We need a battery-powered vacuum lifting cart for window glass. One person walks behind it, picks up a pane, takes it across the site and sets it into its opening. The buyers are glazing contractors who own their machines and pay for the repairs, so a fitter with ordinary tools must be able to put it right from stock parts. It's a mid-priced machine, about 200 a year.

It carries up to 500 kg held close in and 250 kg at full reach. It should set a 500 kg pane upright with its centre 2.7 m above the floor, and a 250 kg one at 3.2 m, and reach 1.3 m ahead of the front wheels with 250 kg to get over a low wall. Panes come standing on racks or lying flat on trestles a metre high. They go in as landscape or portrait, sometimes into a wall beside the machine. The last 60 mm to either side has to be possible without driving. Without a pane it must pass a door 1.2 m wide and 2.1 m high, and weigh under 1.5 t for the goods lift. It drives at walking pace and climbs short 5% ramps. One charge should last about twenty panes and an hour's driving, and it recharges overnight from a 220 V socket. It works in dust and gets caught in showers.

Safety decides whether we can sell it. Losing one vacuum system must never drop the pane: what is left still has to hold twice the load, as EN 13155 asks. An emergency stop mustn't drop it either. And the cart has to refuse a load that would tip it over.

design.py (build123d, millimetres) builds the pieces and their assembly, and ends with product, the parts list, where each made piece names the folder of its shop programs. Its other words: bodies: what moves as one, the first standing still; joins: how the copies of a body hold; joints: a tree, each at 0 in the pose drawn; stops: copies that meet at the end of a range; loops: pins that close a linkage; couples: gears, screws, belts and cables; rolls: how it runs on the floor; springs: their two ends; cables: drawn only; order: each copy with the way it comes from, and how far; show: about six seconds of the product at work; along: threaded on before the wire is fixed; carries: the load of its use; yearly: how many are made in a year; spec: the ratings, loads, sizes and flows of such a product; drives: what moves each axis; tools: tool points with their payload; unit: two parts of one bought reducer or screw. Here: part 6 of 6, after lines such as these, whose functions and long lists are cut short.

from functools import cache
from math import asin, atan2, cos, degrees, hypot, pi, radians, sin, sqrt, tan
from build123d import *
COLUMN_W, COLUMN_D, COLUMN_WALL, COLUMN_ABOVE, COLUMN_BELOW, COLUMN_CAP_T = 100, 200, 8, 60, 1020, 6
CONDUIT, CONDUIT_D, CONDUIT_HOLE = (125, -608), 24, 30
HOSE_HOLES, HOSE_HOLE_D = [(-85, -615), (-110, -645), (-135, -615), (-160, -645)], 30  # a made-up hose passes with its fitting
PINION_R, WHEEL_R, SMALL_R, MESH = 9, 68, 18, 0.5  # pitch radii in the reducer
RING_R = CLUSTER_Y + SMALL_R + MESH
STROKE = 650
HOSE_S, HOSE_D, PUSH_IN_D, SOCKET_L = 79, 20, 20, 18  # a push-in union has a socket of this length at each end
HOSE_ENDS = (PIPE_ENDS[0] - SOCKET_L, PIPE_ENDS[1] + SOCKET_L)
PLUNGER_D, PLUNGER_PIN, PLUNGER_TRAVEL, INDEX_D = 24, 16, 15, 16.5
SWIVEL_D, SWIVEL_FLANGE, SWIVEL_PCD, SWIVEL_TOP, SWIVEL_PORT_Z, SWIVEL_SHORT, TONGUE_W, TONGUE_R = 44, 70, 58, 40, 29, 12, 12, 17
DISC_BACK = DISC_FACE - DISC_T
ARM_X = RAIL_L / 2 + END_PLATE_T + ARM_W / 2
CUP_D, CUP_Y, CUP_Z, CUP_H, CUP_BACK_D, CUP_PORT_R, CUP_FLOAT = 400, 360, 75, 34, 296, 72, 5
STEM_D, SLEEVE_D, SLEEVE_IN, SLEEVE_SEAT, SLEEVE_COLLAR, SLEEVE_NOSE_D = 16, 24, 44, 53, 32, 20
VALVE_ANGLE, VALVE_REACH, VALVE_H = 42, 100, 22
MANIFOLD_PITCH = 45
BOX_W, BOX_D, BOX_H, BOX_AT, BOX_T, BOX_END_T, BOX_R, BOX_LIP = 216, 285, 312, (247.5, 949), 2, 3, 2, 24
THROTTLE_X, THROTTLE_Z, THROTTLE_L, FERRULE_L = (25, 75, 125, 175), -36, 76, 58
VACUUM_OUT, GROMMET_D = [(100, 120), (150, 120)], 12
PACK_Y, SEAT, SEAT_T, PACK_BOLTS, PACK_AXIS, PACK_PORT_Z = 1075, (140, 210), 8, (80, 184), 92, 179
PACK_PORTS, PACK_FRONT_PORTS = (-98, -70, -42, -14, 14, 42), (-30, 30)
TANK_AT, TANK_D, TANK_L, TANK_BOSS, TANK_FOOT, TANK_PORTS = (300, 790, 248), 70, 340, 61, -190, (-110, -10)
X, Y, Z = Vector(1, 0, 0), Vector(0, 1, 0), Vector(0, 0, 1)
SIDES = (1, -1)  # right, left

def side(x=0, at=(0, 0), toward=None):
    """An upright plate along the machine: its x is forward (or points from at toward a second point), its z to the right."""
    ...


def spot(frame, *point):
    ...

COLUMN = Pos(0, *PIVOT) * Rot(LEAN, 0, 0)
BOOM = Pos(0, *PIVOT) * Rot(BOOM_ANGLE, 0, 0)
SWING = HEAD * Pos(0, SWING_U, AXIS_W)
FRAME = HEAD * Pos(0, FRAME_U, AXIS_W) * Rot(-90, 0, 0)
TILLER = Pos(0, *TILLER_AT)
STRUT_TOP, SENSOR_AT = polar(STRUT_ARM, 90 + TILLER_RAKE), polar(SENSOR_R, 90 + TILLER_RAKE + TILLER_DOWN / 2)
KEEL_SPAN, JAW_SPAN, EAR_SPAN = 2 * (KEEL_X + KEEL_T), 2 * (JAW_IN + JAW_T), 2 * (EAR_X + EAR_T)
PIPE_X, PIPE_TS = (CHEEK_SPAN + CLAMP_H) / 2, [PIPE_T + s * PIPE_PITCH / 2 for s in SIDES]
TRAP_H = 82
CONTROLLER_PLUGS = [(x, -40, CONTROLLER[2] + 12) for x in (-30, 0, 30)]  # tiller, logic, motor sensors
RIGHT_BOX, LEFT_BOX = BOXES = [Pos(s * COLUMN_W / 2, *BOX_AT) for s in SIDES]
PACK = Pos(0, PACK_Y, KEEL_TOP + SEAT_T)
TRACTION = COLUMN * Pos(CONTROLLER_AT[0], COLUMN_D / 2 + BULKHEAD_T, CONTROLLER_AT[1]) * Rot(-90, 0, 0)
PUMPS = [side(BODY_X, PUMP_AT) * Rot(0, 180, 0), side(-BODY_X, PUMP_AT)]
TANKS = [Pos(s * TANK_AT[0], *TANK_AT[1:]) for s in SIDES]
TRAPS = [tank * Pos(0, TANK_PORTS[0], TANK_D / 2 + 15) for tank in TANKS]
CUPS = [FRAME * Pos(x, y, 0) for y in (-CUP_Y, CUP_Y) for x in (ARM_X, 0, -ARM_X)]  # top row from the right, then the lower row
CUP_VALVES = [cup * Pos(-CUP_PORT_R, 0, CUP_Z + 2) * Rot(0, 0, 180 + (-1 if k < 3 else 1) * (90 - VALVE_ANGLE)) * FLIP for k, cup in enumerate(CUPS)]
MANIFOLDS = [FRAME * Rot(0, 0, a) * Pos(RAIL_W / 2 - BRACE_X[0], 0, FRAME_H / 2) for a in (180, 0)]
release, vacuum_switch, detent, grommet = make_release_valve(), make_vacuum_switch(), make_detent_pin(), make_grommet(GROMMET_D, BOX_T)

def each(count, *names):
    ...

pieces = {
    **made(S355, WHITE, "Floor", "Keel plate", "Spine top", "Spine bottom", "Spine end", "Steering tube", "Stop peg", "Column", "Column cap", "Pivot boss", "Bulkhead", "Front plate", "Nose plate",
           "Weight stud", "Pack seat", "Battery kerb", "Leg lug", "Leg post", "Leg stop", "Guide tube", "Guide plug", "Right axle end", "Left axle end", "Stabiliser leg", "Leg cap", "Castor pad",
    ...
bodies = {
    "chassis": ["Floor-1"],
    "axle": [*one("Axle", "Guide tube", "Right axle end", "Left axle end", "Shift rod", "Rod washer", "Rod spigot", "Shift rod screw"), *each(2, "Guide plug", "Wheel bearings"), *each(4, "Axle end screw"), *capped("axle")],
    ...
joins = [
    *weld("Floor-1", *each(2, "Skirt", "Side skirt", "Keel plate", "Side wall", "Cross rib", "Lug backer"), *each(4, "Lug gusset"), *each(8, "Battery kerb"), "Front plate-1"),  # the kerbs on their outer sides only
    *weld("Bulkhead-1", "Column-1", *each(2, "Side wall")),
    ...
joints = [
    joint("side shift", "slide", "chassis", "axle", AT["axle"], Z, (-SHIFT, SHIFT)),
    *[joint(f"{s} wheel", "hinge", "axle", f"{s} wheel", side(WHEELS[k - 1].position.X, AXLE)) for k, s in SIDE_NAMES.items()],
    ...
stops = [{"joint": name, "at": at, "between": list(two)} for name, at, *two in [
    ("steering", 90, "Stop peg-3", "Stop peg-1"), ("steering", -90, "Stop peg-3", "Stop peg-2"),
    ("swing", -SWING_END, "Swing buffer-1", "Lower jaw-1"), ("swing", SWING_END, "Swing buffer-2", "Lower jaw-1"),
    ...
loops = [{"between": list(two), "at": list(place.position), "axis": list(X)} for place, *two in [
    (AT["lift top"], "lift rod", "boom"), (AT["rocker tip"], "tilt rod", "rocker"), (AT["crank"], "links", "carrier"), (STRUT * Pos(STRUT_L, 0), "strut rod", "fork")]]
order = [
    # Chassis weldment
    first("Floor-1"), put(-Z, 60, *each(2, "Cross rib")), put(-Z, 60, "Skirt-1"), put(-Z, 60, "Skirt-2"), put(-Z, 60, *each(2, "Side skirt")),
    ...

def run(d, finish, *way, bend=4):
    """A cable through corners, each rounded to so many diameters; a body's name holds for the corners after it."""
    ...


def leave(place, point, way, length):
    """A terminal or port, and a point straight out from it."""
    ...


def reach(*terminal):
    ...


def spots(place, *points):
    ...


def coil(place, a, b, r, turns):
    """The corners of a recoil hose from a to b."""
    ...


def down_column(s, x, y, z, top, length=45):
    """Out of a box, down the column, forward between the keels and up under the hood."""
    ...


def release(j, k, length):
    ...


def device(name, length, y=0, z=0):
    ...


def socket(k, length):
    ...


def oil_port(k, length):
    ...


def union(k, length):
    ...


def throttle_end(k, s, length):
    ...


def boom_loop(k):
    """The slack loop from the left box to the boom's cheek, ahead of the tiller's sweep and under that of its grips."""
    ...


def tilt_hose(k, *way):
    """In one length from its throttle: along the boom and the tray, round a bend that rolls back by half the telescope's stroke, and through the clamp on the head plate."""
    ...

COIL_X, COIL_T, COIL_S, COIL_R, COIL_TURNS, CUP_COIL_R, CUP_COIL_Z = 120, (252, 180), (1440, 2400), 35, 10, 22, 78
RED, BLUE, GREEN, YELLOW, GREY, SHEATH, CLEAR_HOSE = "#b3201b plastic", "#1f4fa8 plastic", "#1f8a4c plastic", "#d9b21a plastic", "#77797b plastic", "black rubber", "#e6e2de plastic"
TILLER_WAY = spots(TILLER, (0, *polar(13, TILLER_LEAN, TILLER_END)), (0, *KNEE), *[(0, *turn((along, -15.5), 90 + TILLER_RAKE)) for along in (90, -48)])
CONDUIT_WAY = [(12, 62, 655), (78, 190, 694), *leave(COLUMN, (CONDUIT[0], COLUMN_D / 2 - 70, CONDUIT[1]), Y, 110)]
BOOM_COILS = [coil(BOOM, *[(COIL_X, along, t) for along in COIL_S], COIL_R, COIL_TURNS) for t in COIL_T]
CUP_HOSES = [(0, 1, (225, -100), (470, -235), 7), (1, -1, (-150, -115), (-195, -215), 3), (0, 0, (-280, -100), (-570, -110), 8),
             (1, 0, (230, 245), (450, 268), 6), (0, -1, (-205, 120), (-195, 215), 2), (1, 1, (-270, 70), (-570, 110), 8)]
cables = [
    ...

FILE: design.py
    run(8, SHEATH, "tiller", *TILLER_WAY, "chassis", *CONDUIT_WAY, (140, 570, 735), (160, 575, 682), *socket(0, 40)[::-1]),
    run(4, SHEATH, "fork", *leave(TILLER * side(EAR_SPAN / 2, SENSOR_AT), (0, 0, 28), Z, 18), (70, 10, 665), "chassis", *[Vector(p) + X * 6 for p in CONDUIT_WAY], (150, 540, 735), (168, 545, 676), *reach(TRACTION * Pos(8, 0), CONTROLLER_PLUGS[0], Z, 20)),
    run(CONDUIT_D, SHEATH, *CONDUIT_WAY, bend=8),

    # Oil, DN5, 250 bar: lift, side shift, then telescope and tilt by way of their throttles.
    run(10, SHEATH, *oil_port(4, 110), "lift barrel", *union(0, 100)[::-1]),
    run(10, SHEATH, *oil_port(5, 150), (25, 780, 530), "lift barrel", *union(1, 300)[::-1], bend=8),
    *[run(10, SHEATH, *leave(PACK, (x, 65, PACK_PORT_Z), Y, 62), *union(6 + k, 168)[::-1]) for k, x in enumerate(PACK_FRONT_PORTS)],
    *[run(10, SHEATH, *oil_port(3 - k, 110), (x, 680, 640), *spots(COLUMN, (x, COLUMN_D / 2 + 70, z), (x, COLUMN_D / 2 - 110, z)), (-COLUMN_W / 2 - THROTTLE_X[k], 62, 660), *throttle_end(k, -1, 35)[::-1], bend=7)
      for k, (x, z) in enumerate(HOSE_HOLES)],
    *[run(10, SHEATH, *throttle_end(k, 1, 70), *boom_loop(k), *spots(BOOM, (-90 - 13 * k, 60, 100), (-90 - 13 * k, (170, 700)[k], 66)), *union(2 + k, 25 + 25 * k)[::-1], bend=8) for k in (0, 1)],
    tilt_hose(0, 1640, spot(BOOM, -84, 1640, 444), "tilt barrel", *spots(BOOM, (-84, 1830, 444), (-58, 1950, 448), (-58, 2128, 448)), *union(5, 45)[::-1]),
    tilt_hose(1, 1670, spot(BOOM, -72, 1670, 448), "tilt barrel", spot(BOOM, -60, 1815, 448), *union(4, 45)[::-1]),

    # Vacuum, two circuits: pump, water trap, tank, release valve, boom pipe, recoil hose, rotary union, manifold, three cups.
    *[hose for k, s in enumerate(SIDES) for hose in (
        run(8, CLEAR_HOSE, spot(PUMPS[k], 0, -49, 38), spot(TRAPS[k], 0, 0, TRAP_H)),
        run(8, CLEAR_HOSE, *release(k, 0, 50), *down_column(-1, -16, -12 + 12 * k, -19, 440, 30), (s * 100, 660, 440), *reach(TANKS[k], (0, TANK_PORTS[1], TANK_D / 2 + 15), Z, 142)),
        run(4, CLEAR_HOSE, *release(k, 3, 45), *device(f"switch {k + 1}", 20, -6, -2)[::-1]),
        run(4, CLEAR_HOSE, *device(f"switch {k + 1}", 16, -2, -2), *device(f"gauge {k + 1}", 16)[::-1]),
        run(8, SHEATH, *release(k, 1, 60), *leave(LEFT_BOX, (-VACUUM_OUT[k][0], 45 - BOX_D / 2, VACUUM_OUT[k][1]), -Y, 85), *boom_loop(4 + k),
            *spots(BOOM, (-90, 30, PIPE_TS[k] - 14), (-90, HOSE_S, PIPE_TS[k]), (PIPE_X, HOSE_S, PIPE_TS[k]), (PIPE_X, HOSE_ENDS[0], PIPE_TS[k])), bend=3.2),
        run(8, CLEAR_HOSE, "boom", *leave(BOOM, (PIPE_X, HOSE_ENDS[1], PIPE_TS[k]), Y, 25), *BOOM_COILS[k][1:21], "inner boom", *BOOM_COILS[k][21:],
            spot(BOOM, COIL_X, 2500, COIL_T[k] - 20), "yoke", *spots(SWING, (130, 10, 9 * s), (70, 42, 9 * s)), *reach(FRAME, (0, -9 * s, DISC_BACK - SWIVEL_SHORT - 6), -Z, 31), bend=8),
        run(8, CLEAR_HOSE, "frame", spot(FRAME, s * (SWIVEL_D / 2 + 10), 0, SWIVEL_PORT_Z), spot(MANIFOLDS[k], 38, 0, 4)))],
    *[run(6, CLEAR_HOSE, "frame", *leave(MANIFOLDS[m], (13, port * MANIFOLD_PITCH, 26), Z, 26), *coil(FRAME, (*a, CUP_COIL_Z), (*b, CUP_COIL_Z), CUP_COIL_R, turns),
          *[spot(FRAME, -ARM_X - 180, b[1] * 1.3, CUP_COIL_Z)] * (k % 3 == 2), f"cup {k + 1}", *reach(CUP_VALVES[k], (VALVE_REACH, 0, VALVE_H - 2), X, 30 + 35 * (k % 3 == 2)), bend=8)
      for k, (m, port, a, b, turns) in enumerate(CUP_HOSES)],
]

product = {
    "name": "Electric vacuum glass lifting cart, 500 kg, six cups",
    "yearly": 200,
    "pieces": pieces,
    "bodies": bodies,
    "joins": joins,
    "joints": joints,
    "stops": stops,
    "loops": loops,
    "couples": [
        {"follows": "drive gear", "drive": "drive", "ratio": RING_R / SMALL_R, "between": ["Drive cluster gear-1", "Drive hub-1"], "unit": True},
        {"follows": "drive rotor", "drive": "drive gear", "ratio": -WHEEL_R / PINION_R, "between": ["Drive rotor-1", "Drive cluster gear-1"], "unit": True},
    ],
    "rolls": {"along": list(Y), "wheels": [["drive", "Drive tyre-1"], ["right wheel", "Front tyre-1"], ["left wheel", "Front tyre-2"]], "driven_by": "drive"},
    "springs": [{"copy": f"Cup spring-{k + 1}", "from": ["frame", list(spot(cup, 0, 0, SLEEVE_SEAT))], "to": [f"cup {k + 1}", list(spot(cup, 0, 0, CUP_Z))]} for k, cup in enumerate(CUPS)],
    # At 160 bar. A cylinder's torque goes with its lever: rated is the least of the range, peak the most. Its brake is its holding valves
    # Lift: 49.9 kN on 308 (boom up, 10.0 kN m asked) to 465 (boom level, 15.6 kN m asked by the rated load).
    # Tilt: 46.2 kN on the rod side, on 56 (cups down, 2.1 kN m asked) to 115; 3.7 kN m or more wherever the pane stands upright (2.7 kN m asked).
    "drives": [
        {"joint": "drive", "by": ["Drive stator-1", "Drive rotor-1"], "rated": 145, "peak": 370, "speed": 425, "brake": True},
        {"joint": "lift", "by": ["Lift barrel-1", "Lift rod-1"], "rated": 15300, "peak": 23200, "speed": 4, "brake": True},
        {"joint": "telescope", "by": ["Telescope barrel-1", "Telescope rod-1"], "rated": 20000, "peak": 31400, "speed": 45, "brake": True},
        {"joint": "tilt", "by": ["Tilt barrel-1", "Tilt rod-1"], "rated": 2600, "peak": 5300, "speed": 7, "brake": True},
        {"joint": "side shift", "by": ["Shift barrel-1", "Shift rod-1"], "rated": 12000, "peak": 20000, "speed": 15, "brake": True},
    ],
    # At -0.8 bar the three cups of either circuit hold 29.4 kN square to the pane and 17.6 kN along dry glass; the most loaded one holds its share of twice the rated load.
    "tools": [{"on": "Centre plate-1", "at": list(spot(FRAME, 0, 0, CUP_Z + CUP_H)), "payload_kg": 500}],  # 500 kg with the boom in, falling to 250 kg with it out; the load limiter holds the moment
    "carries": [{"on": each(6, "Cup plate"), "newtons": 2500}],
    "cables": cables,
    "order": order,
    "show": [
        {"move": {"telescope": -STROKE, "lift": -64, "tilt": 13}, "seconds": 1.8},
        {"move": {"tiller": 45, "drive": -200}, "seconds": 1.2},
        {"move": {"side shift": 60, "steering": 35, "swing lock": PLUNGER_TRAVEL, "rotation lock": PLUNGER_TRAVEL}, "seconds": 0.7},
        {"move": {"lift": -20, "tilt": -31, "telescope": -150, "rotation": 90, "swing": 25, "steering": 0}, "seconds": 1.6},
        {"move": {"lift": 0, "tilt": 30, "telescope": 0, "rotation": 0, "swing": 0, "side shift": 0, "tiller": 0}, "seconds": 1.5},
    ],
    "spec": {
        "grams": 1300000,
        "volts": 24,
        "watts": 3400,
        # The two vacuum pipes on the boom. The rest of each path, and all the oil's, is hose between bought units.
        "flows": [{"of": "air", "bar": -0.88, "in": list(spot(BOOM, PIPE_X, HOSE_ENDS[0] + 2, t)), "out": list(spot(BOOM, PIPE_X, HOSE_ENDS[1] - 2, t)), "bore": 4} for t in PIPE_TS],
    },
}
